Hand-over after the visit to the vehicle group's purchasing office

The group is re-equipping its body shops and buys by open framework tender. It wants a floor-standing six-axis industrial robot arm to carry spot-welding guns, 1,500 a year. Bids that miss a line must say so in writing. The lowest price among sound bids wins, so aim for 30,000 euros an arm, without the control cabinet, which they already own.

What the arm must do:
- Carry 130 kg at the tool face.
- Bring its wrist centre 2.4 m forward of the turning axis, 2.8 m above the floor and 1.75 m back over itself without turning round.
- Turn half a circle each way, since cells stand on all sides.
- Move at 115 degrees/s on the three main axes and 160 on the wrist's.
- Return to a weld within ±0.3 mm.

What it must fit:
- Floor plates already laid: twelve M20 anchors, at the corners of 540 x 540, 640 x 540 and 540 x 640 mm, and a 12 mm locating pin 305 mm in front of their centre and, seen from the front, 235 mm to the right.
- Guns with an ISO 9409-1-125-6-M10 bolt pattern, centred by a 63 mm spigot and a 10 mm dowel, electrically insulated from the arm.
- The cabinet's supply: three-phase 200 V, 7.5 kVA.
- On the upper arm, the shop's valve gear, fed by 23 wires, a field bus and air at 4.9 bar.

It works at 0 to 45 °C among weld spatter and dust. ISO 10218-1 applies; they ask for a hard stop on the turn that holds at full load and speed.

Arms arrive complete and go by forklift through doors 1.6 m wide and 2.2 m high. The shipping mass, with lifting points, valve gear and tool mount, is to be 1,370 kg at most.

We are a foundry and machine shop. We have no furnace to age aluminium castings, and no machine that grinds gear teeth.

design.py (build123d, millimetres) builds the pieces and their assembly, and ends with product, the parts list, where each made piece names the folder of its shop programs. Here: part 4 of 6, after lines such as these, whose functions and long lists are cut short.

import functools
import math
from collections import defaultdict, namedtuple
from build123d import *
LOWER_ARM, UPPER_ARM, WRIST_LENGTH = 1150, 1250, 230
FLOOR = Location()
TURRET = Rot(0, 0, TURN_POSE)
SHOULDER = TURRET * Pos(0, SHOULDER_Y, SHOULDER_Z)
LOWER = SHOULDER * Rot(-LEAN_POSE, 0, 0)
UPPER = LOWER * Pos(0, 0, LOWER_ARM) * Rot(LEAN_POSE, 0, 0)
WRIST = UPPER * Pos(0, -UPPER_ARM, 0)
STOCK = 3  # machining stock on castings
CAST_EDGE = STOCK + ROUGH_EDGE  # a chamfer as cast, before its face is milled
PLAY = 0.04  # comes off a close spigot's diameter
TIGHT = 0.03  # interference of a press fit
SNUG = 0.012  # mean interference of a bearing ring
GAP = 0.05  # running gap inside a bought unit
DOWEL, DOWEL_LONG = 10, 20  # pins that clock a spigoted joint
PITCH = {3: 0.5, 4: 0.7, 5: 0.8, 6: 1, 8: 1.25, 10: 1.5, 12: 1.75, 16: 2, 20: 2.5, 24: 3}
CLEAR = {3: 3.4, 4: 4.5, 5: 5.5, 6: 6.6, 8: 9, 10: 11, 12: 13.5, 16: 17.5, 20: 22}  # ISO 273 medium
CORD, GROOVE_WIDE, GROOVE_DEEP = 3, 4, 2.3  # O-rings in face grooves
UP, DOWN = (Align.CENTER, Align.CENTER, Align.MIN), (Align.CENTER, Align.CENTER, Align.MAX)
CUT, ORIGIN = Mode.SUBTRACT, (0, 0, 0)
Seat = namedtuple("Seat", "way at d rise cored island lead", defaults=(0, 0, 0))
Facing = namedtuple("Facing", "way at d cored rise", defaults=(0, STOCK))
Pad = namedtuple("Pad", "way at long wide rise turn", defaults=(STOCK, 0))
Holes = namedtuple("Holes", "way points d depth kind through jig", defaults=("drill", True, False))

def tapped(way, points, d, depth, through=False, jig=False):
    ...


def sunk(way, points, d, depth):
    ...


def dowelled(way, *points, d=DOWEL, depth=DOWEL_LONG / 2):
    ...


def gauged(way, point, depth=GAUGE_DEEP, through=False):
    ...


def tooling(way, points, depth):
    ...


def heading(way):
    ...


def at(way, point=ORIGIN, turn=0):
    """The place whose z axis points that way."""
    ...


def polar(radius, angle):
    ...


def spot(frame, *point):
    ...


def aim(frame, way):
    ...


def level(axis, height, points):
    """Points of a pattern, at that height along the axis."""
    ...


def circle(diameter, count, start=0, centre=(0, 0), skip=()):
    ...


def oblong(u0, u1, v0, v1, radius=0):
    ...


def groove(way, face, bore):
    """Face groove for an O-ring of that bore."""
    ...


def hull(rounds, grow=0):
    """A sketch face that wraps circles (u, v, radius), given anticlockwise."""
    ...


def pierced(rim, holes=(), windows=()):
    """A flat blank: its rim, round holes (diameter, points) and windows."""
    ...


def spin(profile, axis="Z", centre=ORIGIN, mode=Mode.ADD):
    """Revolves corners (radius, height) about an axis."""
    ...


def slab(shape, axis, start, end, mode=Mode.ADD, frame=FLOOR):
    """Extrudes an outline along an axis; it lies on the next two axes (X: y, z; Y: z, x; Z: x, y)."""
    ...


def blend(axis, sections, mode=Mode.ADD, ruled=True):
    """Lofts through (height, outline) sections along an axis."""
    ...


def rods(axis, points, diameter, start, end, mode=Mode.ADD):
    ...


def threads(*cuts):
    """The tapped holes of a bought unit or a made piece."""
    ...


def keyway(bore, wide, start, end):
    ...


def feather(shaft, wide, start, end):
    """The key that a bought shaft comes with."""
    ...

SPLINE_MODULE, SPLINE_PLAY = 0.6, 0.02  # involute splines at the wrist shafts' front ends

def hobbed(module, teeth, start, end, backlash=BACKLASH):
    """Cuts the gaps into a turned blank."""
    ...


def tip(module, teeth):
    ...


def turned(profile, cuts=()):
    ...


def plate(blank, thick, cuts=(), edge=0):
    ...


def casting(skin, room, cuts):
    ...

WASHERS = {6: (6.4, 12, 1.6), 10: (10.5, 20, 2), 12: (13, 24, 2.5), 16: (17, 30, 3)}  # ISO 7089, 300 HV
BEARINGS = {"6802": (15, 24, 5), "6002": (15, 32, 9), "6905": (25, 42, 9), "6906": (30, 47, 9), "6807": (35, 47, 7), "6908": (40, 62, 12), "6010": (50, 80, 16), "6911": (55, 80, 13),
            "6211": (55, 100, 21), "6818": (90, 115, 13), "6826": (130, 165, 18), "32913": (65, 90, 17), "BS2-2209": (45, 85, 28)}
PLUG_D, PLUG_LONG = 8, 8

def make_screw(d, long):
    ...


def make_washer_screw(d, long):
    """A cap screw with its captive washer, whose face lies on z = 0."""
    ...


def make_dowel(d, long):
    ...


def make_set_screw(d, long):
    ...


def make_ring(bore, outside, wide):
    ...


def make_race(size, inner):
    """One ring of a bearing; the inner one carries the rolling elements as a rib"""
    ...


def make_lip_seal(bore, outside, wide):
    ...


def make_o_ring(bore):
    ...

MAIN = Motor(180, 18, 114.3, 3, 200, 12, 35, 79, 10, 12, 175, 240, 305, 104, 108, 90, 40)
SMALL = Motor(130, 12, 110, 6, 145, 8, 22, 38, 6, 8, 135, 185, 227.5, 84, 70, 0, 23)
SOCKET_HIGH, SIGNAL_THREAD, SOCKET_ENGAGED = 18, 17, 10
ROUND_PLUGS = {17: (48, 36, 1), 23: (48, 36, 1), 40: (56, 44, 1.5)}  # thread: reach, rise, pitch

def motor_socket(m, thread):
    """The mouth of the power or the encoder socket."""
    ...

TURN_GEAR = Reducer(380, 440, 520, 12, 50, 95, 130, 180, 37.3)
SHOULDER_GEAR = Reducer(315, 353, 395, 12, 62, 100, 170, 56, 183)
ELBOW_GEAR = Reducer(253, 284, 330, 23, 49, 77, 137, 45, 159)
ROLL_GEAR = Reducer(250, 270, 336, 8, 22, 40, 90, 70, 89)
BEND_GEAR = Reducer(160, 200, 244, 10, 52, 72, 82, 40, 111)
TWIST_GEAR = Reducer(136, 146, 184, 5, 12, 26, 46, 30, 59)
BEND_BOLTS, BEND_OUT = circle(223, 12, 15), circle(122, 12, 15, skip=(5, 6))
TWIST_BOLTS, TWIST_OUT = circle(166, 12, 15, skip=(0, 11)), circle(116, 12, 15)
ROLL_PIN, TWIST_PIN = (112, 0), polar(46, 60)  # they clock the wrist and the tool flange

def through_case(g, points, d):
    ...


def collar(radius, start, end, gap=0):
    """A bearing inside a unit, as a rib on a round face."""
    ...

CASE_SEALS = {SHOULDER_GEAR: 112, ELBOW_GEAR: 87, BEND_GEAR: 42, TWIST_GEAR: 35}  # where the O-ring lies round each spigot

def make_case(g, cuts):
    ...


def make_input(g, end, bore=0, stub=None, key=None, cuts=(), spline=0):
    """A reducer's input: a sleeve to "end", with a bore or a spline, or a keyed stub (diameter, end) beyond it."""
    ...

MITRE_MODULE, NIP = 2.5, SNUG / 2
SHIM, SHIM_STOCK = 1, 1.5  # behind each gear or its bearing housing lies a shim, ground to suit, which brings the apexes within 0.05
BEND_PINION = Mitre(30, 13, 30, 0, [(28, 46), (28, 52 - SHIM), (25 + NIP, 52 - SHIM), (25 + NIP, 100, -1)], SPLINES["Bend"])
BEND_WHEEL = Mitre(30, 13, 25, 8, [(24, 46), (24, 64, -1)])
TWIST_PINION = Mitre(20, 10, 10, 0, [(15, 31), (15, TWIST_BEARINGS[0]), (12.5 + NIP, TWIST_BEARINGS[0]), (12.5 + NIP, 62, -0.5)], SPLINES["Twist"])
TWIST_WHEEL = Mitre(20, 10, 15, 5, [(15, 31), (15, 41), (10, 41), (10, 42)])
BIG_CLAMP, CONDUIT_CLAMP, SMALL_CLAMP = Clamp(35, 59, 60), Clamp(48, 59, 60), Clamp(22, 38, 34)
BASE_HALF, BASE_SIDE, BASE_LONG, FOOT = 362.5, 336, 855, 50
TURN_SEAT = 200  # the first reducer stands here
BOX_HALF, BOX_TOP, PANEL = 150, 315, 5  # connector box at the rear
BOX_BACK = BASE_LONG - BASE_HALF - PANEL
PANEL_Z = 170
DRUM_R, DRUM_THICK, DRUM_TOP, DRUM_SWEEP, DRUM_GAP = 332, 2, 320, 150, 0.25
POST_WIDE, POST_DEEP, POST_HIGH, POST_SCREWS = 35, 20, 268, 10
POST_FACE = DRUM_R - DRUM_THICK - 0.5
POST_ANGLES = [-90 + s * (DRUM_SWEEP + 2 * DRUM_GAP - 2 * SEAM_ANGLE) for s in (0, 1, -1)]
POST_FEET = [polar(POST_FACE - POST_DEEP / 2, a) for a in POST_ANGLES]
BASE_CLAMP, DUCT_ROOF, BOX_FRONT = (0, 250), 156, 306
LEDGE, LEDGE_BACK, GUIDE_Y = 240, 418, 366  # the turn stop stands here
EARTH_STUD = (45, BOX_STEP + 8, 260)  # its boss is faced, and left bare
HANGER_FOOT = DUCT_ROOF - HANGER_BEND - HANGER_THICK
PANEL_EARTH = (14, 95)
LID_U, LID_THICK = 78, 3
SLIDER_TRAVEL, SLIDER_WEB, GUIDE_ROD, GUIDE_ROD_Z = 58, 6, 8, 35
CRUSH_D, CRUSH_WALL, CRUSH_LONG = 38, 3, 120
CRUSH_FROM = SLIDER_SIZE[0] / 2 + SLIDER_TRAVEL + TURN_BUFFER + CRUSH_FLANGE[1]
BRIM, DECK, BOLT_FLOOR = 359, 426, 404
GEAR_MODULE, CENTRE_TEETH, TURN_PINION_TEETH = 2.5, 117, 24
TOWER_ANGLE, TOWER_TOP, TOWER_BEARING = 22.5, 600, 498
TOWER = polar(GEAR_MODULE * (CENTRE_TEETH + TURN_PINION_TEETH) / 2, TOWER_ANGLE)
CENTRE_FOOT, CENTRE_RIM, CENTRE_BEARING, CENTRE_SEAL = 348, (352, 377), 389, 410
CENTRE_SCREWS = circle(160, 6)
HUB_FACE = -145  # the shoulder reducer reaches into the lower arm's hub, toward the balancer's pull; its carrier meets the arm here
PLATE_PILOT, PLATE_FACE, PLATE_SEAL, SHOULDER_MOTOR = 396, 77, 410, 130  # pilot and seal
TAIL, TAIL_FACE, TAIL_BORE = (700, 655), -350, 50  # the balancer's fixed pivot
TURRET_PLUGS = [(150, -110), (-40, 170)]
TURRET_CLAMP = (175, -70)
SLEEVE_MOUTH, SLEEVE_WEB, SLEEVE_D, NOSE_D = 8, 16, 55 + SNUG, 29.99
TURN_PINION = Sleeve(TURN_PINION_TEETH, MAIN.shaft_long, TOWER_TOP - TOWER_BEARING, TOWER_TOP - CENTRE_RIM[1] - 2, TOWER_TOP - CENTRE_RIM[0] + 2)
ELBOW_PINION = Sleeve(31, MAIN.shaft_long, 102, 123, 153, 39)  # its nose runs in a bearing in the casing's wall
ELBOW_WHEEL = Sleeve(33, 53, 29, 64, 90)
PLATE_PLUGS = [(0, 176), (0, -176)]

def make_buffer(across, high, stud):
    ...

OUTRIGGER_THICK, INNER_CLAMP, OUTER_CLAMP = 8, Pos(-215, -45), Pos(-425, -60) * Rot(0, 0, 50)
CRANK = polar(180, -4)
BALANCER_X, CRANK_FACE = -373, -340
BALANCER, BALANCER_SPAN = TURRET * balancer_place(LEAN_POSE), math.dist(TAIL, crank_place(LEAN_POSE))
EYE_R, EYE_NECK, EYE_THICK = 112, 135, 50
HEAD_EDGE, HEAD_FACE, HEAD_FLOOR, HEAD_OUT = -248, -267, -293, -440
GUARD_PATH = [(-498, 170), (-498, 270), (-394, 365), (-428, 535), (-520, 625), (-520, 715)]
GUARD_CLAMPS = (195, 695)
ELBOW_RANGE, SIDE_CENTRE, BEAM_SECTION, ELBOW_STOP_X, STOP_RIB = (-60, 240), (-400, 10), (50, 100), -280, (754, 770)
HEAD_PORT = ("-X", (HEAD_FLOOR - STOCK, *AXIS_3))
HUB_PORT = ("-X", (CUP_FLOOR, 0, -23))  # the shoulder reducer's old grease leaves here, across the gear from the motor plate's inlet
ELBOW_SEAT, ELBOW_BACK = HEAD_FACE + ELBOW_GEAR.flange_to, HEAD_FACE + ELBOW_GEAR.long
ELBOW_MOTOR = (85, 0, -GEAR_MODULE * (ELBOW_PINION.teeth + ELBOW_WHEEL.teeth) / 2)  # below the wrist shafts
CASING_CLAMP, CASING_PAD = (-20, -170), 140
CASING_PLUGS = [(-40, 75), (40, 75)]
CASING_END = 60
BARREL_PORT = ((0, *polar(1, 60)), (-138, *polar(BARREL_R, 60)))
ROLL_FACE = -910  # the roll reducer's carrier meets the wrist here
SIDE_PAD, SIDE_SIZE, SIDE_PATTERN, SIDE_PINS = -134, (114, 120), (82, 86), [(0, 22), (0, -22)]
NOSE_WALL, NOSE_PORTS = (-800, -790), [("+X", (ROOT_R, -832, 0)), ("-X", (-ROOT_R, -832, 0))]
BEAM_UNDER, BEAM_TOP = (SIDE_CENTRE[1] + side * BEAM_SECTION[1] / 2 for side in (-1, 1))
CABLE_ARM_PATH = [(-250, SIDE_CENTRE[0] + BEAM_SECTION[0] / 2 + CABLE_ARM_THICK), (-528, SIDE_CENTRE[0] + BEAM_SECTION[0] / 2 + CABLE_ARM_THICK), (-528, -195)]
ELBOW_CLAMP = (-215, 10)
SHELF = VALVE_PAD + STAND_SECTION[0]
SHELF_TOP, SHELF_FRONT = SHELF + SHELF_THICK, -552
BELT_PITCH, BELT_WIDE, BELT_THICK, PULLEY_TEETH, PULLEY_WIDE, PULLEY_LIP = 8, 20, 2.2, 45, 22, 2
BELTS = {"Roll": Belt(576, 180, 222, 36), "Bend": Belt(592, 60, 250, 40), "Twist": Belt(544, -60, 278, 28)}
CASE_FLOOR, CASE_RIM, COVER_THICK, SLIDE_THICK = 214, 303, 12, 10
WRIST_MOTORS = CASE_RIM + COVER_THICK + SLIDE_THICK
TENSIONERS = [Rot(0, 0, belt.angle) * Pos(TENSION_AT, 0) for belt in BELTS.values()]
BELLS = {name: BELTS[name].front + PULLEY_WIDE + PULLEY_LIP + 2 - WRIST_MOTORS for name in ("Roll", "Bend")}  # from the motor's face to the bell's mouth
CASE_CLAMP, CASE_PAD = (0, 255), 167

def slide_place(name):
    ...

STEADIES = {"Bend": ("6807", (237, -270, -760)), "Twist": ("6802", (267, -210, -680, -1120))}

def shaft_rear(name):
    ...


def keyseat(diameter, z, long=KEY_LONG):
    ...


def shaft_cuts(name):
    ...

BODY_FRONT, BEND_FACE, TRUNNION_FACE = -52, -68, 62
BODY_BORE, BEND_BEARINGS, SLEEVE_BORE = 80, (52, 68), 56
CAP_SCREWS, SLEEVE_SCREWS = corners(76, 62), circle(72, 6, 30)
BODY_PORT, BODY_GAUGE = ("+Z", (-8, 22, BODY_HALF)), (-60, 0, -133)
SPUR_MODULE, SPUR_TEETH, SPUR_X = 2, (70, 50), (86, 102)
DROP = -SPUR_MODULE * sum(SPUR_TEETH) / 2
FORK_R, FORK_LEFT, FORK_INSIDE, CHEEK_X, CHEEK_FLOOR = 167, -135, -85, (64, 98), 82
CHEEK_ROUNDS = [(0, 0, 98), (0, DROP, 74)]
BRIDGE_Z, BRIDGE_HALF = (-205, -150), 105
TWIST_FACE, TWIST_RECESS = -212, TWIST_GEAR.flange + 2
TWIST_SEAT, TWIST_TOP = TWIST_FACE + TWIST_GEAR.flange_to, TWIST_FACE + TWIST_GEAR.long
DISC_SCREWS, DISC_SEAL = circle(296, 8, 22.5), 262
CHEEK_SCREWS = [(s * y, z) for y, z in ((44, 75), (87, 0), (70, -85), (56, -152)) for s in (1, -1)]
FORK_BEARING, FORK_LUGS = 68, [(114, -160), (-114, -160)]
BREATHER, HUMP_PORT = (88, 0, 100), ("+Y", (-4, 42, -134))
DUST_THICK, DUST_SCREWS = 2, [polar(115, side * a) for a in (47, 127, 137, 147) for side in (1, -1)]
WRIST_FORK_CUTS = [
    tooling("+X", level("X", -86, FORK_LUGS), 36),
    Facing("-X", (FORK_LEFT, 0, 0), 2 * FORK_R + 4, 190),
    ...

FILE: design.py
@functools.cache
def wrist_fork_skin():
    with BuildPart() as skin:
        spin([(0, FORK_LEFT - STOCK), (FORK_R, FORK_LEFT - STOCK), (FORK_R, FORK_INSIDE, 6), (0, FORK_INSIDE)], "X")
        right = CHEEK_X[1] + STOCK
        blend("Z", [(z, [(left, -half, 45), (right, -half, 18), (right, half, 18), (left, half, 45)])
                    for z, left, half in ((BRIDGE_Z[0], -112, BRIDGE_HALF), (-178, -124, BRIDGE_HALF), (BRIDGE_Z[1], -131, 88))])
        slab([(-150, -60), (-98, -150, 80), (-92, -176), (92, -176), (98, -150, 80), (150, -60)], "X", FORK_LEFT + 6, FORK_INSIDE - 2)
        blend("X", [(CHEEK_X[0], hull(CHEEK_ROUNDS, -4)), (CHEEK_X[0] + 4, hull(CHEEK_ROUNDS)), (right, hull(CHEEK_ROUNDS))])
        spin([(0, -38), (36, -38, 20), (36, 36, 6), (46, 44, 3), (46, 54), (53, 56), (53, 70), (0, 70)], "X", (0, 0, DROP))  # hump over the last mitre pair
        slab(oblong(-37, 66, -35, 35, 24), "Z", BRIDGE_Z[1] - 4, DROP - 4)
        for y, z in FORK_LUGS:
            slab(oblong(min(0.7 * y, 1.08 * y), max(0.7 * y, 1.08 * y), z - 13, z + 13, 5), "X", -122, -86)
        rods("Z", [BREATHER[:2]], 16, 90, BREATHER[2])
        with Locations(at(*HUMP_PORT)):
            Cylinder(9, 12, align=DOWN)
    return skin.part


@functools.cache
def wrist_fork_room():
    with BuildPart() as room:
        rods("X", [(0, 0)], BEND_GEAR.spigot - 2 * STOCK, FORK_LEFT - 20, FORK_INSIDE + 10)
        rods("X", [(0, 0)], 106, FORK_INSIDE, CHEEK_X[1] + 20)
        for z, across in ((0, 146), (DROP, 106)):
            rods("X", [(0, z)], across, CHEEK_FLOOR + STOCK, CHEEK_X[1] + 20)
        rods("X", [(0, DROP)], SLEEVE_BORE - 2 * STOCK, -20, CHEEK_X[1] + 20)
        spin([(0, BRIDGE_Z[0] - 20), (70, BRIDGE_Z[0] - 20), (70, TWIST_TOP - 2), (26, TWIST_TOP - 2), (26, DROP - 6), (0, DROP - 6)])
    return room.part


def make_wrist_fork():
    return casting(wrist_fork_skin(), wrist_fork_room(), WRIST_FORK_CUTS)


def dust_plate_blank():
    """It narrows the gap over the tool flange's rim, and keeps spatter from the twist reducer's seal."""
    return pierced([(-110, -103, 43), (96, -103, 16), (96, 103, 16), (-110, 103, 43)], [(TWIST_RECESS, [(0, 0)]), (CLEAR[6], DUST_SCREWS)])


def make_dust_plate():
    return plate(dust_plate_blank(), DUST_THICK)


# Side covers: z = 0 on the joint face
DISC_RIM, DISC_TOP, DISC_PLUGS = 36, 62, [(0, 20), (0, -60)]
DISC_COVER_CUTS = [tapped("+Z", level("Z", DISC_TOP, DISC_PLUGS), PLUG_D, 10, True, True), Facing("-Z", ORIGIN, 336, 250),
                   Holes("-Z", level("Z", 0, DISC_SCREWS), CLEAR[6], DISC_RIM), sunk("+Z", level("Z", DISC_RIM + 2, DISC_SCREWS), 11, 10)]
CHEEK_TOP, CHEEK_PLUGS, CHEEK_HEADS = 36, [(30, -20), (-30, -70)], 18
CHEEK_COVER_CUTS = [tapped("+Z", level("Z", CHEEK_TOP, CHEEK_PLUGS), PLUG_D, 10, True, True), Pad("-Z", (0, -48, 0), 210, 306),
                    Holes("-Z", level("Z", 0, CHEEK_SCREWS), CLEAR[6], CHEEK_TOP), sunk("+Z", level("Z", CHEEK_TOP, CHEEK_SCREWS), 11, CHEEK_TOP - CHEEK_HEADS)]


@functools.cache
def disc_cover_skin():
    return turned([(0, -STOCK), (165, -STOCK, -CAST_EDGE), (164, 29, 3), (159, 29), (158, DISC_RIM, 3), (138, DISC_RIM, 4), (126, DISC_TOP - 6, 12), (80, DISC_TOP, 100), (0, DISC_TOP)])


@functools.cache
def disc_cover_room():
    return turned([(0, -STOCK), (128, -STOCK), (126, 24, 10), (116, DISC_TOP - 15, 8), (80, DISC_TOP - 10, 100), (0, DISC_TOP - 10)])


def make_disc_cover():
    return casting(disc_cover_skin(), disc_cover_room(), DISC_COVER_CUTS)


@functools.cache
def cheek_cover_skin():
    with BuildPart() as skin:
        blend("Z", [(z, hull(CHEEK_ROUNDS, grow)) for z, grow in ((-STOCK, 0), (CHEEK_TOP, -1.5))])
        fillet(skin.edges().group_by(Axis.Z)[-1], 12)
    return skin.part


@functools.cache
def cheek_cover_room():
    with BuildPart() as room:
        blend("Z", [(z, hull([(0, 0, 77), (0, DROP, 56)], grow)) for z, grow in ((-STOCK, 0), (CHEEK_TOP - 15, -1), (CHEEK_TOP - 10, -6))])
    return room.part


def make_cheek_cover():
    return casting(cheek_cover_skin(), cheek_cover_room(), CHEEK_COVER_CUTS)


# Cross shafts in their bearing sleeves: z is the wrist's x
SLEEVE_FACE, SLEEVE_END, SLEEVE_HEADS, CROSS_BEARINGS = TRUNNION_FACE + SHIM, 81, 74, (42, 72)
SLEEVE_SEATS = [(BEARINGS["6818"][0] + SNUG, SLEEVE_FACE, SLEEVE_END), (SLEEVE_BORE - PLAY, CROSS_BEARINGS[0], SLEEVE_FACE)]  # diameter, from, to
SLEEVE_BORES = [(BEARINGS["6002"][1] - SNUG, x, x + BEARINGS["6002"][2]) for x in CROSS_BEARINGS]
BEARING_SLEEVE = [(16 - NIP, 42, -0.5), (SLEEVE_BORE / 2 - PLAY / 2, 42, -1), (SLEEVE_BORE / 2 - PLAY / 2, SLEEVE_FACE), (45 + NIP, SLEEVE_FACE), (45 + NIP, SLEEVE_END, -1),
                  (16 - NIP, SLEEVE_END, -0.5), (16 - NIP, 72), (13.5, 72), (13.5, 51), (16 - NIP, 51)]
BEARING_SLEEVE_CUTS = [sunk("+Z", level("Z", SLEEVE_END, SLEEVE_SCREWS), 10, SLEEVE_END - SLEEVE_HEADS), Holes("+Z", level("Z", SLEEVE_HEADS, SLEEVE_SCREWS), CLEAR[5], SLEEVE_HEADS - SLEEVE_FACE)]
CROSS_D = TWIST_WHEEL.bore
CROSS_END, END_WASHER = SPUR_X[1] + 0.2, (5.3, 20, 1.5)  # head and washer keep both gears on, and leave the bearings free
CROSS_SHAFT = [(0, 17), (9.5, 17, -0.5), (9.5, 19.9), (CROSS_D / 2 + NIP, 19.9), (CROSS_D / 2 + NIP, CROSS_END, -0.5), (0, CROSS_END)]
CROSS_KEYSEATS = [keyseat(CROSS_D, z) for z in (32, 91)]
CROSS_SHAFT_CUTS = [*CROSS_KEYSEATS, tapped("+Z", [(0, 0, CROSS_END)], 5, 11, jig=True)]


def make_bearing_sleeve():
    return turned(BEARING_SLEEVE, BEARING_SLEEVE_CUTS)


def sleeve_shim_blank():
    return pierced(Face(Wire.make_circle(44.5)), [(SLEEVE_BORE + 0.3, [(0, 0)]), (CLEAR[5], SLEEVE_SCREWS)])


def make_sleeve_shim():
    return plate(sleeve_shim_blank(), SHIM)


def make_cross_shaft():
    return turned(CROSS_SHAFT, CROSS_SHAFT_CUTS)


def spur_profile(teeth):
    """Warmed to 120 degrees C, the gear slides onto its shaft by hand."""
    bore, r = CROSS_D / 2, tip(SPUR_MODULE, teeth)
    return [(bore, SLEEVE_END, -0.5), (11.5, SLEEVE_END), (11.5, SPUR_X[0]), (r, SPUR_X[0]), (r, SPUR_X[1]), (bore, SPUR_X[1], -0.5)]


def spur_gear(teeth):
    with BuildPart() as gear:
        spin(spur_profile(teeth))
        keyway(CROSS_D, TWIST_WHEEL.key, SLEEVE_END, SPUR_X[1])
        hobbed(SPUR_MODULE, teeth, *SPUR_X)
    return gear.part


def make_upper_spur_gear():
    return spur_gear(SPUR_TEETH[0])


def make_lower_spur_gear():
    return spur_gear(SPUR_TEETH[1])


BREATHER_THREAD = [{"male": True, "d": PLUG_D, "pitch": PITCH[PLUG_D], "from": ORIGIN, "to": (0, 0, -PLUG_LONG)}]


def make_breather():
    return turned([(2, -8), (4, -8), (4, 0), (7, 0), (7, 14, -1), (4, 14), (4, 100), (2, 100)])


FLANGE_THICK, FLANGE_PILOT, FLANGE_BORE, PILOT_DEEP = WRIST_LENGTH + TWIST_FACE, 160, 63, 8
TOOL_BOLTS, TOOL_PINS, FLANGE_HEADS = circle(125, 6, 30), circle(125, 2), 9
TOOL_FLANGE = [(FLANGE_BORE / 2, 0, -0.5), (FLANGE_PILOT / 2, 0, -0.5), (FLANGE_PILOT / 2, PILOT_DEEP + 1), (104, PILOT_DEEP + 1, -0.5), (104, FLANGE_THICK + 3, -0.5),
               (TWIST_GEAR.carrier / 2, FLANGE_THICK + 3, -0.5), (TWIST_GEAR.carrier / 2, FLANGE_THICK), (0, FLANGE_THICK), (0, PILOT_DEEP), (FLANGE_BORE / 2, PILOT_DEEP)]
FLANGE_SEAL = 60
TOOL_FLANGE_CUTS = [groove("+Z", (0, 0, FLANGE_THICK), FLANGE_SEAL), tapped("-Z", level("Z", 0, TOOL_BOLTS + circle(92, 6, 30)), 10, FLANGE_THICK, True),
                    Holes("-Z", level("Z", 0, TOOL_PINS), DOWEL, PILOT_DEEP, "ream", False), Holes("-Z", level("Z", 0, circle(92, 2)), 9, PILOT_DEEP, "ream", False),
                    sunk("-Z", level("Z", 0, TWIST_OUT), 14, FLANGE_HEADS), Holes("-Z", level("Z", FLANGE_HEADS, TWIST_OUT), CLEAR[8], FLANGE_THICK - FLANGE_HEADS),
                    dowelled("+Z", (*TWIST_PIN, FLANGE_THICK)), gauged("+Y", (0, 104, 15)), tapped("-Z", [(0, 0, PILOT_DEEP)], PLUG_D, FLANGE_THICK - PILOT_DEEP, True),
                    tooling("-Z", level("Z", PILOT_DEEP + 1, circle(186, 2)), FLANGE_THICK + 2 - PILOT_DEEP)]
ADAPTER_THICK, COLLAR_THICK, INSULATOR_THICK, ADAPTER_HEADS = 38, 30, 21, -24
COLLAR_Z, INSULATOR_Z = -ADAPTER_THICK - COLLAR_THICK, -ADAPTER_THICK - COLLAR_THICK - INSULATOR_THICK
STACK_BOLTS, STACK_PIN, STACK_PILOT, STACK_HEADS = circle(178, 6), polar(91, 30), 158, INSULATOR_Z + 10  # a dowel on either side of the ring clocks the stack
TOOL_ADAPTER = [(50, -ADAPTER_THICK - 4), (STACK_PILOT / 2 - PLAY, -ADAPTER_THICK - 4, -1), (STACK_PILOT / 2 - PLAY, -ADAPTER_THICK), (110, -ADAPTER_THICK, -1), (110, PILOT_DEEP - 1, -1),
                (FLANGE_PILOT / 2 + PLAY, PILOT_DEEP - 1, -0.5), (FLANGE_PILOT / 2 + PLAY, 0), (50, 0)]
TOOL_ADAPTER_CUTS = [tooling("-Z", level("Z", -ADAPTER_THICK, circle(190, 2, 90)), ADAPTER_THICK + PILOT_DEEP - 1),
                     sunk("-Z", level("Z", -ADAPTER_THICK - 4, TOOL_BOLTS), 18, ADAPTER_THICK + 4 + ADAPTER_HEADS), Holes("-Z", level("Z", ADAPTER_HEADS, TOOL_BOLTS), CLEAR[10], -ADAPTER_HEADS),
                     tapped("-Z", level("Z", -ADAPTER_THICK, STACK_BOLTS), 10, 24), dowelled("-Z", (*STACK_PIN, -ADAPTER_THICK)),
                     Holes("-Z", level("Z", -ADAPTER_THICK - 4, TOOL_PINS[:1]), DOWEL, ADAPTER_THICK + 4, "ream")]
ADAPTER_RING = [(STACK_PILOT / 2, 0, -1), (102, 0), (102, COLLAR_THICK - 8), (108, COLLAR_THICK - 8, -1), (108, COLLAR_THICK, -1), (STACK_PILOT / 2, COLLAR_THICK, -1)]
ADAPTER_RING_CUTS = [Holes("+Z", level("Z", COLLAR_THICK, STACK_BOLTS), CLEAR[10], COLLAR_THICK, jig=True), Holes("+Z", [(*STACK_PIN, COLLAR_THICK)], DOWEL, COLLAR_THICK, "ream", jig=True)]
# The plate's face repeats the flange's pilot bore, dowel hole and six M10. Their bushes touch no other metal, and its own screws lie 4.5 under the face.
# No screw clamps the laminate: the tool bears on the ends of its bushes, and the plate's screws on steel limiters that stand on the ring
INSULATOR_TOP, INSERT_D, INSERT_FLANGE = INSULATOR_THICK + 4, 16, (26, 3)
LIMITER_FLANGE, LIMITER_LONG = (28, 3), 8
INSULATING_PLATE = [(FLANGE_BORE / 2, 0, -0.5), (132, 0, -4), (132, INSULATOR_THICK, -3), (STACK_PILOT / 2 - 0.2, INSULATOR_THICK), (STACK_PILOT / 2 - 0.2, INSULATOR_TOP, -1), (FLANGE_BORE / 2, INSULATOR_TOP)]
INSULATING_PLATE_CUTS = [tooling("-Z", level("Z", 0, circle(84, 2, 90)), INSULATOR_TOP), sunk("-Z", level("Z", 0, STACK_BOLTS), LIMITER_FLANGE[0] + 2, INSULATOR_THICK - LIMITER_LONG),
                         dowelled("+Z", (*STACK_PIN, INSULATOR_THICK))._replace(jig=True),
                         Holes("-Z", level("Z", 0, TOOL_BOLTS + STACK_BOLTS), INSERT_D, INSULATOR_TOP, "ream"), dowelled("-Z", (*TOOL_PINS[0], 0))]
INSERT_CUTS = [tapped("-Z", [ORIGIN], 10, INSULATOR_TOP + INSERT_FLANGE[1], True)]


def make_tool_insert():
    r, (flange, thick) = INSERT_D / 2 + TIGHT, INSERT_FLANGE
    return turned([(0, 0), (r, 0, -0.3), (r, INSULATOR_TOP), (flange / 2, INSULATOR_TOP), (flange / 2, INSULATOR_TOP + thick), (0, INSULATOR_TOP + thick)], INSERT_CUTS)


def make_limiter():
    bore, r, (flange, thick) = WASHERS[10][0] / 2, INSERT_D / 2 + TIGHT, LIMITER_FLANGE
    return turned([(bore, 0), (flange / 2, 0), (flange / 2, thick), (r, thick), (r, thick + LIMITER_LONG, -0.3), (bore, thick + LIMITER_LONG)])


def make_tool_flange():
    return turned(TOOL_FLANGE, TOOL_FLANGE_CUTS)


def make_tool_adapter():
    return turned(TOOL_ADAPTER, TOOL_ADAPTER_CUTS)


def make_adapter_ring():
    return turned(ADAPTER_RING, ADAPTER_RING_CUTS)


def make_insulating_plate():
    return turned(INSULATING_PLATE, INSULATING_PLATE_CUTS)


# ---------------------------------------------------------------- the reducers' inputs, as ordered
SHOULDER_INPUT_END = SHOULDER_MOTOR - SLEEVE_MOUTH - HUB_FACE
SHOULDER_INPUT_BORE = MAIN.shaft_long - SLEEVE_MOUTH + 2  # the motor's shaft ends clear of its floor
TURN_INPUT_CUTS = [tapped("+Z", level("Z", CENTRE_FOOT - TURN_SEAT, CENTRE_SCREWS), 8, 20)]
SHOULDER_INPUT_CUTS = [sunk("+Z", [(0, 0, SHOULDER_INPUT_END)], MAIN.shaft, SHOULDER_INPUT_BORE)]
ELBOW_INPUT_CUTS = [tapped("+Z", [(0, 0, ELBOW_GEAR.long + ELBOW_WHEEL.shaft)], 12, 29)]


SPIDER = (96, 102)  # across the bend reducer's case, for the input's tail


def make_bend_case():
    with BuildPart() as case:
        g = BEND_GEAR
        spin([(10 + GAP, SPIDER[0]), (g.carrier / 2 + 4, SPIDER[0]), (g.carrier / 2 + 4, g.long), (g.spigot / 2 - 2, g.long), (g.spigot / 2 - 2, SPIDER[1]), (10 + GAP, SPIDER[1])])
        slab([(45, -6), (100, -6), (100, 6), (45, 6), (0, 18), (-100, 8), (-100, -8), (0, -18)], "Z", g.long, SPIDER[1], Mode.INTERSECT)
        add(make_case(g, [through_case(g, BEND_BOLTS, 10)]))
    return case.part


def make_bend_input():
    with BuildPart() as shaft:
        g, r, shoulder = BEND_GEAR, BEND_WHEEL.bore / 2, BEND_WHEEL.hub[-1][1] + SHIM + BEND_FACE
        spin([(0, -36), (r, -36, -0.5), (r, shoulder), (g.input / 2, shoulder), *collar(g.input / 2, g.long - 25, g.long - 15), (g.input / 2, g.long), (10, g.long), (10, SPIDER[1]), (0, SPIDER[1])])
        feather(BEND_WHEEL.bore, BEND_WHEEL.key, -32, shoulder + BEND_WHEEL.key / 2)
    return shaft.part


def make_shoulder_input():
    key = (MAIN.shaft, MAIN.key, SHOULDER_INPUT_END - SHOULDER_INPUT_BORE, SHOULDER_INPUT_END)
    return make_input(SHOULDER_GEAR, SHOULDER_INPUT_END, key=key, cuts=SHOULDER_INPUT_CUTS)


def make_elbow_input():
    return make_input(ELBOW_GEAR, ELBOW_GEAR.long + SLEEVE_MOUTH, stub=(MAIN.shaft, ELBOW_GEAR.long + ELBOW_WHEEL.shaft), key=MAIN.key, cuts=ELBOW_INPUT_CUTS)


# ---------------------------------------------------------------- where units and gears stand
Mesh = namedtuple("Mesh", "place ratio")


def mesh(driver, driver_teeth, follower, teeth, contact):
    """Turns the follower until its teeth fall into the driver's gaps at the pitch point."""
    angles, runs = [], []
    for place in (driver, follower):
        x, y, _ = spot(place.inverse(), *contact)
        angles.append(math.degrees(math.atan2(y, x)))
        runs.append(Vector(aim(place, (-y, x, 0))))
    sense = round(runs[0].dot(runs[1]))
    return Mesh(follower * Rot(0, 0, angles[1] - (sense * angles[0] * driver_teeth + 180) / teeth), sense * driver_teeth / teeth)


def up(place, z):
    return place * Pos(0, 0, z)


def on(place, z, points, way="+Z"):
    """Screw places: a pattern at that height on a unit's own z axis."""
    return [place * at(way, p) for p in level("Z", z, points)]


def key_places(place, cuts):
    return [place * at(c.way, c.at, c.turn) for c in cuts]


TURN_UNIT = Pos(0, 0, TURN_SEAT)
SHOULDER_UNIT, ELBOW_UNIT = at("+X", (HUB_FACE, 0, 0)), at("+X", (HEAD_FACE, 0, 0))
HEAD = up(LOWER, LOWER_ARM)
ROLL_UNIT, BEND_UNIT, TWIST_UNIT = UPPER * at("+Y", (0, ROLL_FACE, 0)), WRIST * at("-X", (BEND_FACE, 0, 0)), up(WRIST, TWIST_FACE)
REAR, FLANGE = UPPER * at("+Y"), up(WRIST, -WRIST_LENGTH)
MOTORS = {"Turn": TURRET * at("+Z", (*TOWER, TOWER_TOP), TOWER_ANGLE), "Shoulder": SHOULDER * at("+X", (SHOULDER_MOTOR, 0, 0)), "Elbow": UPPER * at("+X", ELBOW_MOTOR, 90),
          **{n: up(REAR, WRIST_MOTORS) * slide_place(n) * Rot(0, 0, turn) for n, turn in zip(BELTS, (-90, -90, 90))}}
OUTLETS = {"Turn": (-90, -90), "Shoulder": (180, 180), "Elbow": (180, -135), "Roll": (-90, -45), "Bend": (-90, -45), "Twist": (-90, -135)}  # power, encoder
SLIDES = [up(REAR, CASE_RIM + COVER_THICK) * slide_place(n) for n in BELTS]
TENSION_LUGS = [up(REAR, CASE_RIM + COVER_THICK) * place for place in TENSIONERS]
TUBE_STEADIES, SHAFT_STEADIES = ([up(REAR, y) for y in places] for _, places in STEADIES.values())
STACK_DOWELS = [FLANGE * at(way, (*STACK_PIN, z)) for way, z in (("+Z", -ADAPTER_THICK - DOWEL_LONG / 2), ("-Z", COLLAR_Z + DOWEL_LONG / 2))]

TURN_MESH = mesh(TURRET, CENTRE_TEETH, MOTORS["Turn"], TURN_PINION_TEETH, spot(TURRET, *polar(GEAR_MODULE * CENTRE_TEETH / 2, TOWER_ANGLE), 0))
ELBOW_INPUT = UPPER * at("-X", (ELBOW_BACK, 0, 0))
ELBOW_MESH = mesh(ELBOW_INPUT, ELBOW_WHEEL.teeth, MOTORS["Elbow"], ELBOW_PINION.teeth, spot(UPPER, 0, 0, ELBOW_MOTOR[2] / 2))
BEND_INPUT, TWIST_INPUT = WRIST * at("-X"), WRIST * at("-Z", (0, 0, DROP))
UPPER_SLEEVE, LOWER_SLEEVE = WRIST * at("+X"), WRIST * at("+X", (0, 0, DROP))
BEND_MESH = mesh(BEND_INPUT, BEND_WHEEL.teeth, WRIST * at("+Y"), BEND_PINION.teeth, spot(WRIST, -1, 1, 0))
LOWER_MESH = mesh(TWIST_INPUT, TWIST_WHEEL.teeth, LOWER_SLEEVE, TWIST_WHEEL.teeth, spot(WRIST, 1, 0, DROP - 1))
UPPER_MESH = mesh(LOWER_MESH.place, SPUR_TEETH[1], UPPER_SLEEVE, SPUR_TEETH[0], spot(WRIST, 0, 0, DROP / 2))
TWIST_MESH = mesh(UPPER_MESH.place, TWIST_WHEEL.teeth, WRIST * at("-Y"), TWIST_PINION.teeth, spot(WRIST, 1, -1, 0))
SHAFT_AT = {"Roll": up(REAR, shaft_rear("Roll")), "Bend": up(BEND_MESH.place, UPPER_ARM + shaft_rear("Bend")),
            "Twist": up(TWIST_MESH.place * Rot(180, 0, 0), UPPER_ARM + shaft_rear("Twist"))}

CRANK_AT, TAIL_AT = LOWER * at("-X", (CRANK_FACE, *CRANK)), TURRET * at("-X", (TAIL_FACE, *TAIL))
EYE_AT = BALANCER * at("-X", (EYE_THICK / 2, 0, BALANCER_SPAN), 90)
GUIDE_AT = Pos(0, GUIDE_Y, LEDGE)
GUIDE_WAYS = [GUIDE_AT * at(way, (0, 0, GUIDE_ROD_Z)) for way in ("+X", "-X")]
CENTRING_AT, CRUSH_AT = ([up(way, x) for way in GUIDE_WAYS] for x in (SLIDER_WEB / 2, CRUSH_FROM))
CRUSH_CAPS = [tube * at("-Z") for tube in CRUSH_AT] + [up(tube, CRUSH_LONG) for tube in CRUSH_AT]
PANEL_AT = at("+Y", (0, BOX_BACK, PANEL_Z))
EARTHS = [at("+Y", EARTH_STUD), PANEL_AT * at("-Z", (*PANEL_EARTH, 0))]
LID_AT = PANEL_AT * Pos(LID_U, 0, PANEL)
LID_INSIDE = LID_AT * at("-Z")
POSTS = [Pos(*foot, FOOT) * Rot(0, 0, a) for foot, a in zip(POST_FEET, POST_ANGLES)]
SHELL_SCREW_X = POST_DEEP / 2 + DRUM_R - POST_FACE
BEAM_AT, STOP_AT = UPPER * at("-X", (SIDE_PAD, *SIDE_CENTRE)), UPPER * at("-Z", (ELBOW_STOP_X, SIDE_CENTRE[0], BEAM_UNDER))
SHELF_AT, APRON_AT = up(UPPER, SHELF_TOP), UPPER * Pos(0, SHELF_FRONT, SHELF) * Rot(90, 0, 0)
CAP_AT, DISC_AT, CHEEK_AT = WRIST * at("-Y", (0, BODY_FRONT, 0)), WRIST * at("-X", (FORK_LEFT, 0, 0)), WRIST * at("+X", (CHEEK_X[1], 0, 0))
CLAMPS = {  # body, size, place
    "base": ("base", BIG_CLAMP, at("-Z", (*BASE_CLAMP, HANGER_FOOT), 90)),
    "inner": ("turret", BIG_CLAMP, up(TURRET, DECK + OUTRIGGER_THICK) * INNER_CLAMP),
    "outer": ("turret", CONDUIT_CLAMP, up(TURRET, DECK + OUTRIGGER_THICK) * OUTER_CLAMP),
    "foot": ("lower_arm", CONDUIT_CLAMP, LOWER * at("+X", (GUARD_PATH[0][0], 0, GUARD_CLAMPS[0]), 90)),
    "head": ("lower_arm", BIG_CLAMP, LOWER * at("+X", (GUARD_PATH[-1][0], 0, GUARD_CLAMPS[1]), 90)),
    "elbow": ("upper_arm", BIG_CLAMP, UPPER * at("+X", (CABLE_ARM_PATH[-1][0], *ELBOW_CLAMP))),
    "deck": ("turret", SMALL_CLAMP, TURRET * at("+Z", (*TURRET_CLAMP, DECK))),
    "casing": ("upper_arm", SMALL_CLAMP, UPPER * at("+Z", (*CASING_CLAMP, CASING_PAD), 90)),
    "case": ("upper_arm", SMALL_CLAMP, UPPER * at("+Z", (*CASE_CLAMP, CASE_PAD), 90)),
}
PINION_SCREWS = {body: place * at("-Z", (0, 0, -gear.shaft - SLEEVE_WEB)) for body, place, gear in (
    ("turn_rotor", TURN_MESH.place, TURN_PINION), ("elbow_rotor", ELBOW_MESH.place, ELBOW_PINION), ("elbow_input", ELBOW_INPUT, ELBOW_WHEEL))}
PULLEY_KEYS = {f"{n.lower()}_shaft": key_places(SHAFT_AT[n], shaft_cuts(n)) for n in STEADIES}
SMALL_KEYS = {"upper_cross_shaft": key_places(UPPER_MESH.place, CROSS_KEYSEATS), "lower_cross_shaft": key_places(LOWER_MESH.place, CROSS_KEYSEATS),
              "roll_shaft": key_places(SHAFT_AT["Roll"], shaft_cuts("Roll"))}
GREASE_PLUGS = {"turret": on(TURRET, DECK, TURRET_PLUGS) + on(SHOULDER * at("+X"), PLATE_FACE, PLATE_PLUGS), "lower_arm": [LOWER * at(*port) for port in (HEAD_PORT, HUB_PORT)],
                "upper_arm": on(UPPER * at("+X"), CASING_END, CASING_PLUGS) + [UPPER * at(*port) for port in (BARREL_PORT, *NOSE_PORTS)], "wrist": [WRIST * at(*BODY_PORT)],
                "fork": on(DISC_AT, DISC_TOP, DISC_PLUGS) + on(CHEEK_AT, CHEEK_TOP, CHEEK_PLUGS) + [WRIST * at(*HUMP_PORT)], "flange": [FLANGE * at("-Z", (0, 0, PILOT_DEEP))]}
SPINDLES = [  # what turns inside the links: its body, the body that it turns on, its axis
    ("turn input", "turret", up(TURRET, CENTRE_BEARING)), ("turn rotor", "turret", TURN_MESH.place), ("shoulder rotor", "turret", MOTORS["Shoulder"]),
    ("elbow input", "upper arm", ELBOW_INPUT), ("elbow rotor", "upper arm", ELBOW_MESH.place), ("roll shaft", "upper arm", SHAFT_AT["Roll"]),
    ("bend input", "wrist", BEND_INPUT), ("bend shaft", "wrist", BEND_MESH.place), ("twist input", "fork", TWIST_INPUT),
    ("lower cross shaft", "fork", LOWER_MESH.place), ("upper cross shaft", "fork", UPPER_MESH.place), ("floating ring", "wrist", TWIST_MESH.place),
    ("twist shaft", "floating ring", TWIST_MESH.place), *[(f"{n.lower()} rotor", "upper arm", MOTORS[n]) for n in BELTS],
]


def plug_place(name, thread):
    return MOTORS[name] * motor_socket(SMALL if name in BELTS else MAIN, thread) * Rot(0, 0, OUTLETS[name][thread == SIGNAL_THREAD])


def each_motor(names, places=lambda place: [place]):
    """Places on these motors, by the link that carries them."""
    found = defaultdict(list)
    for n in names:
        found["turret" if n in ("Turn", "Shoulder") else "upper_arm"] += places(MOTORS[n]) if callable(places) else [plug_place(n, places)]
    return found

def each_clamp(*sizes, places=lambda place: [place]):
    found = defaultdict(list)
    for body, kind, place in CLAMPS.values():
        if kind in sizes:
            found[body] += places(place)
    return found


# ---------------------------------------------------------------- the parts list
GREY, BEIGE, SLATE, YELLOW, RED, BLACK, BROWN = (f"#{c} paint" for c in ("d4d2cb", "b0a493", "83858a", "d2ad4c", "b8424c", "1e1e22", "7d6352"))
DUCTILE, CAST_ALLOY, ALLOY, MILD, C45 = "ductile iron", "aluminium A356", "aluminium 6061-T6", "mild steel S235", "steel C45"
GEAR_STEEL, TOUGH, ACETAL, SHEET_ALLOY = "case-hardening steel 16MnCr5", "alloy steel 42CrMo4", "acetal (POM)", "aluminium 5052-H32"
MAIN_NAME = "AC servo motor 4.4 kW 200 V, 28.4 N m rated, 71 N m peak, 4000 rpm at most, with shaft seal, 24 V brake 43 N m and 17-bit absolute encoder"
SMALL_NAME = "AC servo motor 1.3 kW 200 V, 8.3 N m rated, 23 N m peak, 4000 rpm at most, with 24 V brake 12 N m and 17-bit absolute encoder"
REDUCER_NAMES = {TURN_GEAR: "hollow cycloidal reducer, size RV-500C, 37.3:1, 4900 N m", SHOULDER_GEAR: "cycloidal reducer, size RV-700N, 183:1, 7000 N m, tilting moment 15000 N m",
                 ELBOW_GEAR: "cycloidal reducer, size RV-500N, 159:1, 4900 N m", ROLL_GEAR: "hollow cycloidal reducer, size F2C-C45, 89:1, 1275 N m",
                 BEND_GEAR: "cycloidal reducer, size RV-110E, 111:1, 1078 N m", TWIST_GEAR: "cycloidal reducer, size F2C-A25, 59:1, 460 N m"}
BIG_THREE = ("Turn", "Shoulder", "Elbow")
PIECES, COPIES = {}, {}
Copy = namedtuple("Copy", "piece body place")


def made(material, finish="steel", **more):
    return {"material": material, "finish": finish, **more}


def bought(name, grams=None, finish="steel", material="steel", **more):
    return {"bought": name, "finish": finish, "material": material, **({"grams": grams} if grams else {}), **more}


def reducer(gear, grams, cuts=(), finish="steel"):
    return bought(REDUCER_NAMES[gear], grams, finish, **({"threads": threads(*cuts)} if cuts else {}))


def motor(m, grams, finish="#3b393d paint", **more):
    return bought(MAIN_NAME if m == MAIN else SMALL_NAME, grams, finish, **more)


def plug(thread):
    return bought(f"angled round plug M{thread}, 6 poles, keyed", 6 * thread, "zinc", "zinc",
                  threads=[{"male": False, "d": thread, "pitch": ROUND_PLUGS[thread][2], "from": (0, 0, -SOCKET_ENGAGED), "to": ORIGIN}])


def fit(piece, shape, entry, **places):
    """Enters a piece in the list, and gives its copies; the keywords are the bodies that carry them."""
    PIECES[piece] = entry if "bought" in entry else {"folder": piece.lower().replace(" ", "_"), **entry}
    mine = [Copy(piece, body.replace("_", " "), p) for body, many in places.items() for p in (many if isinstance(many, list) else [many])]
    COPIES.update({f"{piece}-{k + 1}": c for k, c in enumerate(mine)})
    return [c.place * shape for c in mine]


def screws(piece, d, long, **places):
    return fit(piece, make_screw(d, long), {"bought": f"ISO4762 M{d}x{long}"}, **places)


def dowels(piece, d, long, **places):
    return fit(piece, make_dowel(d, long), {"bought": f"ISO2338 {d}x{long}"}, **places)


def washer_screws(piece, d, long, **places):
    thread = {"male": True, "d": d, "pitch": PITCH[d], "from": ORIGIN, "to": (0, 0, WASHERS[d][2] - long)}
    return fit(piece, make_washer_screw(d, long), bought(f"socket cap screw with captive washer of 300 HV, ISO 10644, M{d}x{long}", threads=[thread]), **places)


def washers(piece, d, **places):
    return fit(piece, make_ring(*WASHERS[d]), {"bought": f"ISO7089 M{d}"}, **places)


def set_screws(piece, d, long, **places):
    return fit(piece, make_set_screw(d, long), {"bought": f"ISO4026 M{d}x{long}"}, **places)


def race(piece, size, **places):
    kind = {"3": "tapered roller bearing", "B": "sealed spherical roller bearing", "6": "sealed ball bearing of clearance C3,"}[size[0]]
    return fit(piece, make_race(size, "inner" in piece), bought("{} {}, {} x {} x {}".format(kind, size, *BEARINGS[size])), **places)


def o_ring(piece, bore, **faces):
    lying = {body: [up(p, -GROOVE_DEEP / 2) for p in many] for body, many in faces.items()}
    return fit(piece, make_o_ring(bore), {"bought": f"ORING {bore}x{CORD}", "material": "rubber NBR"}, **lying)


def case_ring(piece, g, **units):
    return o_ring(piece, g.spigot - 5, **{body: [up(p, CASE_SEALS[g] + GROOVE_DEEP / 2)] for body, p in units.items()})


def lip_seal(piece, size, seat=None, **places):
    return fit(piece, make_lip_seal(size[0], seat or size[1], size[2]), bought("radial lip seal DIN 3760, {} x {} x {}".format(*size), None, "black rubber", "rubber NBR"), **places)


def every(piece, body=None):
    return [n for n, c in COPIES.items() if piece in (n, c.piece) and body in (None, c.body)]


def buffers(piece, across, high, stud, **places):
    thread = {"male": True, "d": stud, "pitch": PITCH[stud], "from": ORIGIN, "to": (0, 0, -1.5 * stud)}
    return fit(piece, make_buffer(across, high, stud), bought(f"urethane stop buffer {across} x {high}, stud M{stud}", across, "black rubber", "rubber", threads=[thread]), **places)


def belt(name):
    return bought(f"toothed belt {BELTS[name].long}-8M-{BELT_WIDE}, 8 mm pitch", round(BELTS[name].long * 0.12), "black rubber", "rubber CR")


def mitre(g):
    bore = f"bore splined {g.spline} x {SPLINE_MODULE}" if g.spline else f"keyed bore {g.bore}"
    return bought(f"hardened and ground mitre gear, module {MITRE_MODULE}, {g.teeth} teeth, {bore}, hub to {g.hub[-1][1]}")


def seated(bearing, shafts, housings):
    return [[f"{bearing} {ring} ring-{k + 1}", seat, "press"] for ring, seats in (("inner", shafts), ("outer", housings)) for k, seat in enumerate(seats)]


def toleranced(*features):
    """Rounds, each (a point on its axis, diameter, band)."""
    return {"general": "ISO 2768-mK", "features": [{"at": tuple(point), "d": d, "size": size, "ra": 1.6} for point, d, size in features]}


def close_fits(cuts):
    """The seats that take a seal or a spigot are H, those of bearings JS round their tight size; bored ones grade 7, milled ones and spigots 8."""
    band = lambda d: ("JS" if 0 < round(d) - d < 0.1 else "H") + ("7" if d <= 100 else "8")
    seats = [c for c in cuts if isinstance(c, Seat)]
    bores = [c for c in cuts if isinstance(c, Holes) and c.kind in ("bore", "skim") and c.d not in [seat.d for seat in seats]]
    return toleranced(*[(Vector(c.at) + heading(c.way) * (c.rise - 2 * c.lead), c.d, band(c.d)) for c in seats if c.lead],
                      *[(Vector(c.at) + heading(c.way) * c.rise / 2, c.island, "h8") for c in seats if c.island and c.rise > GROOVE_DEEP],
                      *[(Vector(c.points[0]) - heading(c.way) * (c.depth - 8), c.d, band(c.d)) for c in bores])


def ground(*rounds, bores=(), band="JS6"):
    return toleranced(*[((0, 0, (start + end) / 2), d, size) for size, seats in (("js5", rounds), (band, bores)) for d, start, end in seats])


def in_line(fits, datums, *diameters):
    """These seats lie within 0.025 of the axis that the datums give: a point on a face, and one on a register."""
    return {**fits, "datums": datums, "features": [{**f, "position": 0.05} if f["d"] in diameters else f for f in fits["features"]]}


def hinge(name, link, body, place, span=None):
    return {"name": name, "type": "hinge", "on": link, "moves": body, "at": tuple(place.position), "axis": aim(place, "+Z"), **({"range": span} if span else {})}


def couple(follows, driver, ratio, *between, **more):
    return {"follows": follows, "drive": driver, "ratio": ratio, "between": between, **more}


# ---------------------------------------------------------------- order of assembly
def put(names, frame=None, *moves):
    """A step: these copies come along the moves (way, length), listed from their place outward."""
    names = [c for n in ([names] if isinstance(names, str) else names) for c in ([n] if n[0] == "@" else every(n))]
    if len(moves) > 2:
        return {"put": names, "path": [tuple(Vector(aim(frame, way)) * far) for way, far in zip(moves[::2], moves[1::2])]}
    return {"put": names, **({"from": aim(frame, moves[0]), "travel": moves[1]} if moves else {})}


def drive(piece, body=None, far=None, only=slice(None)):
    """Steps for screws, keys and plugs, which come along their own axes."""
    ways = defaultdict(list)
    for n in every(piece, body)[only]:
        ways[tuple(round(v, 6) + 0 for v in aim(COPIES[n].place, "+Z"))].append(n)
    return [{"put": names, "from": way, "travel": far or int(PIECES[COPIES[names[0]].piece]["bought"].split("x")[-1]) + 30} for way, names in ways.items()]


def singly(*steps):
    return [{**step, "put": [name]} for step in steps for name in step["put"]]


def group(name, *steps):
    return {"group": name, "steps": list(steps)}


def rings(name, k=1):
    return [f"{name} inner ring-{k}", f"{name} outer ring-{k}"]


def servo(size, k):
    return [f"{size} motor {part}-{k}" for part in ("stator", "rotor", "brake", "encoder")]


def gearbox(name):
    return [f"{name} reducer {part}" for part in ("case", "carrier", "input")]


def crush_tube(k):
    tube = CRUSH_AT[k - 1]
    return [group(f"crush tube {k}", put(f"Crush tube-{k}"), put(f"Crush cap-{k + 2}", tube, "+Z", 20), put(f"Crush cap-{k}", tube, "-Z", 20), put(f"Turn buffer-{k}", tube, "-Z", 20)),
            put(f"@crush tube {k}", FLOOR, "+Z", 80)]


def cartridge(k, *first):
    body = COPIES[f"Cross shaft-{k}"].body
    return group(f"cross shaft {k}", put(f"Bearing sleeve-{k}"), *first, put(rings("Cross bearing", 2 * k - 1), WRIST, "-X", 30), put(rings("Cross bearing", 2 * k), WRIST, "+X", 30),
                 group(f"mitre shaft {k}", put(f"Cross shaft-{k}"), *drive("Key", body, 20, slice(0, 1)), put(f"Twist mitre gear-{k}", WRIST, "+X", 100)),
                 put(f"@mitre shaft {k}", WRIST, "-X", 80), *drive("Key", body, 60, slice(1, 2)))


def steadied(name, bearing):
    """A shaft's bearings slide on from its rear, the foremost first."""
    return [put(rings(bearing, k + 1), UPPER, "+Y", shaft_rear(name) - y + 30) for k, y in enumerate(STEADIES[name][1])][::-1]


def shaft_drive(name):
    body = f"{name.lower()} shaft"
    return [*drive("Key" if name == "Roll" else "Pulley key", body, 20), put(f"{name} shaft pulley", UPPER, "+Y", 110), *drive("Pulley set screw", body, 60), put(f"{name} belt", UPPER, "+Y", 110)]


def wrist_drive(k, name):
    wheel = [put(f"{name} motor pulley", UPPER, "-Y", 60)]
    if name in BELLS:
        wheel = [put(f"{name} bell", UPPER, "-Y", 60), group(f"{name.lower()} pulley", put(f"{name} motor pulley"), put(rings("Pulley bearing", k), UPPER, "+Y", 80)),
                 put(f"@{name.lower()} pulley", UPPER, "-Y", 80)]
    return [group(f"{name.lower()} drive", put(servo("Wrist", k)), put(f"Slotted plate-{k}", UPPER, "-Y", 60), *drive("Wrist motor screw", only=slice(4 * k - 4, 4 * k)),
                  *wheel, *drive(f"Pulley screw-{k}"), *drive("Bell screw", only=slice(4 * k - 4, 4 * k))),
            put(f"@{name.lower()} drive", UPPER, "+Y", 360), *drive(f"Tension screw-{k}"), *drive("Slotted plate screw", only=slice(4 * k - 4, 4 * k))]
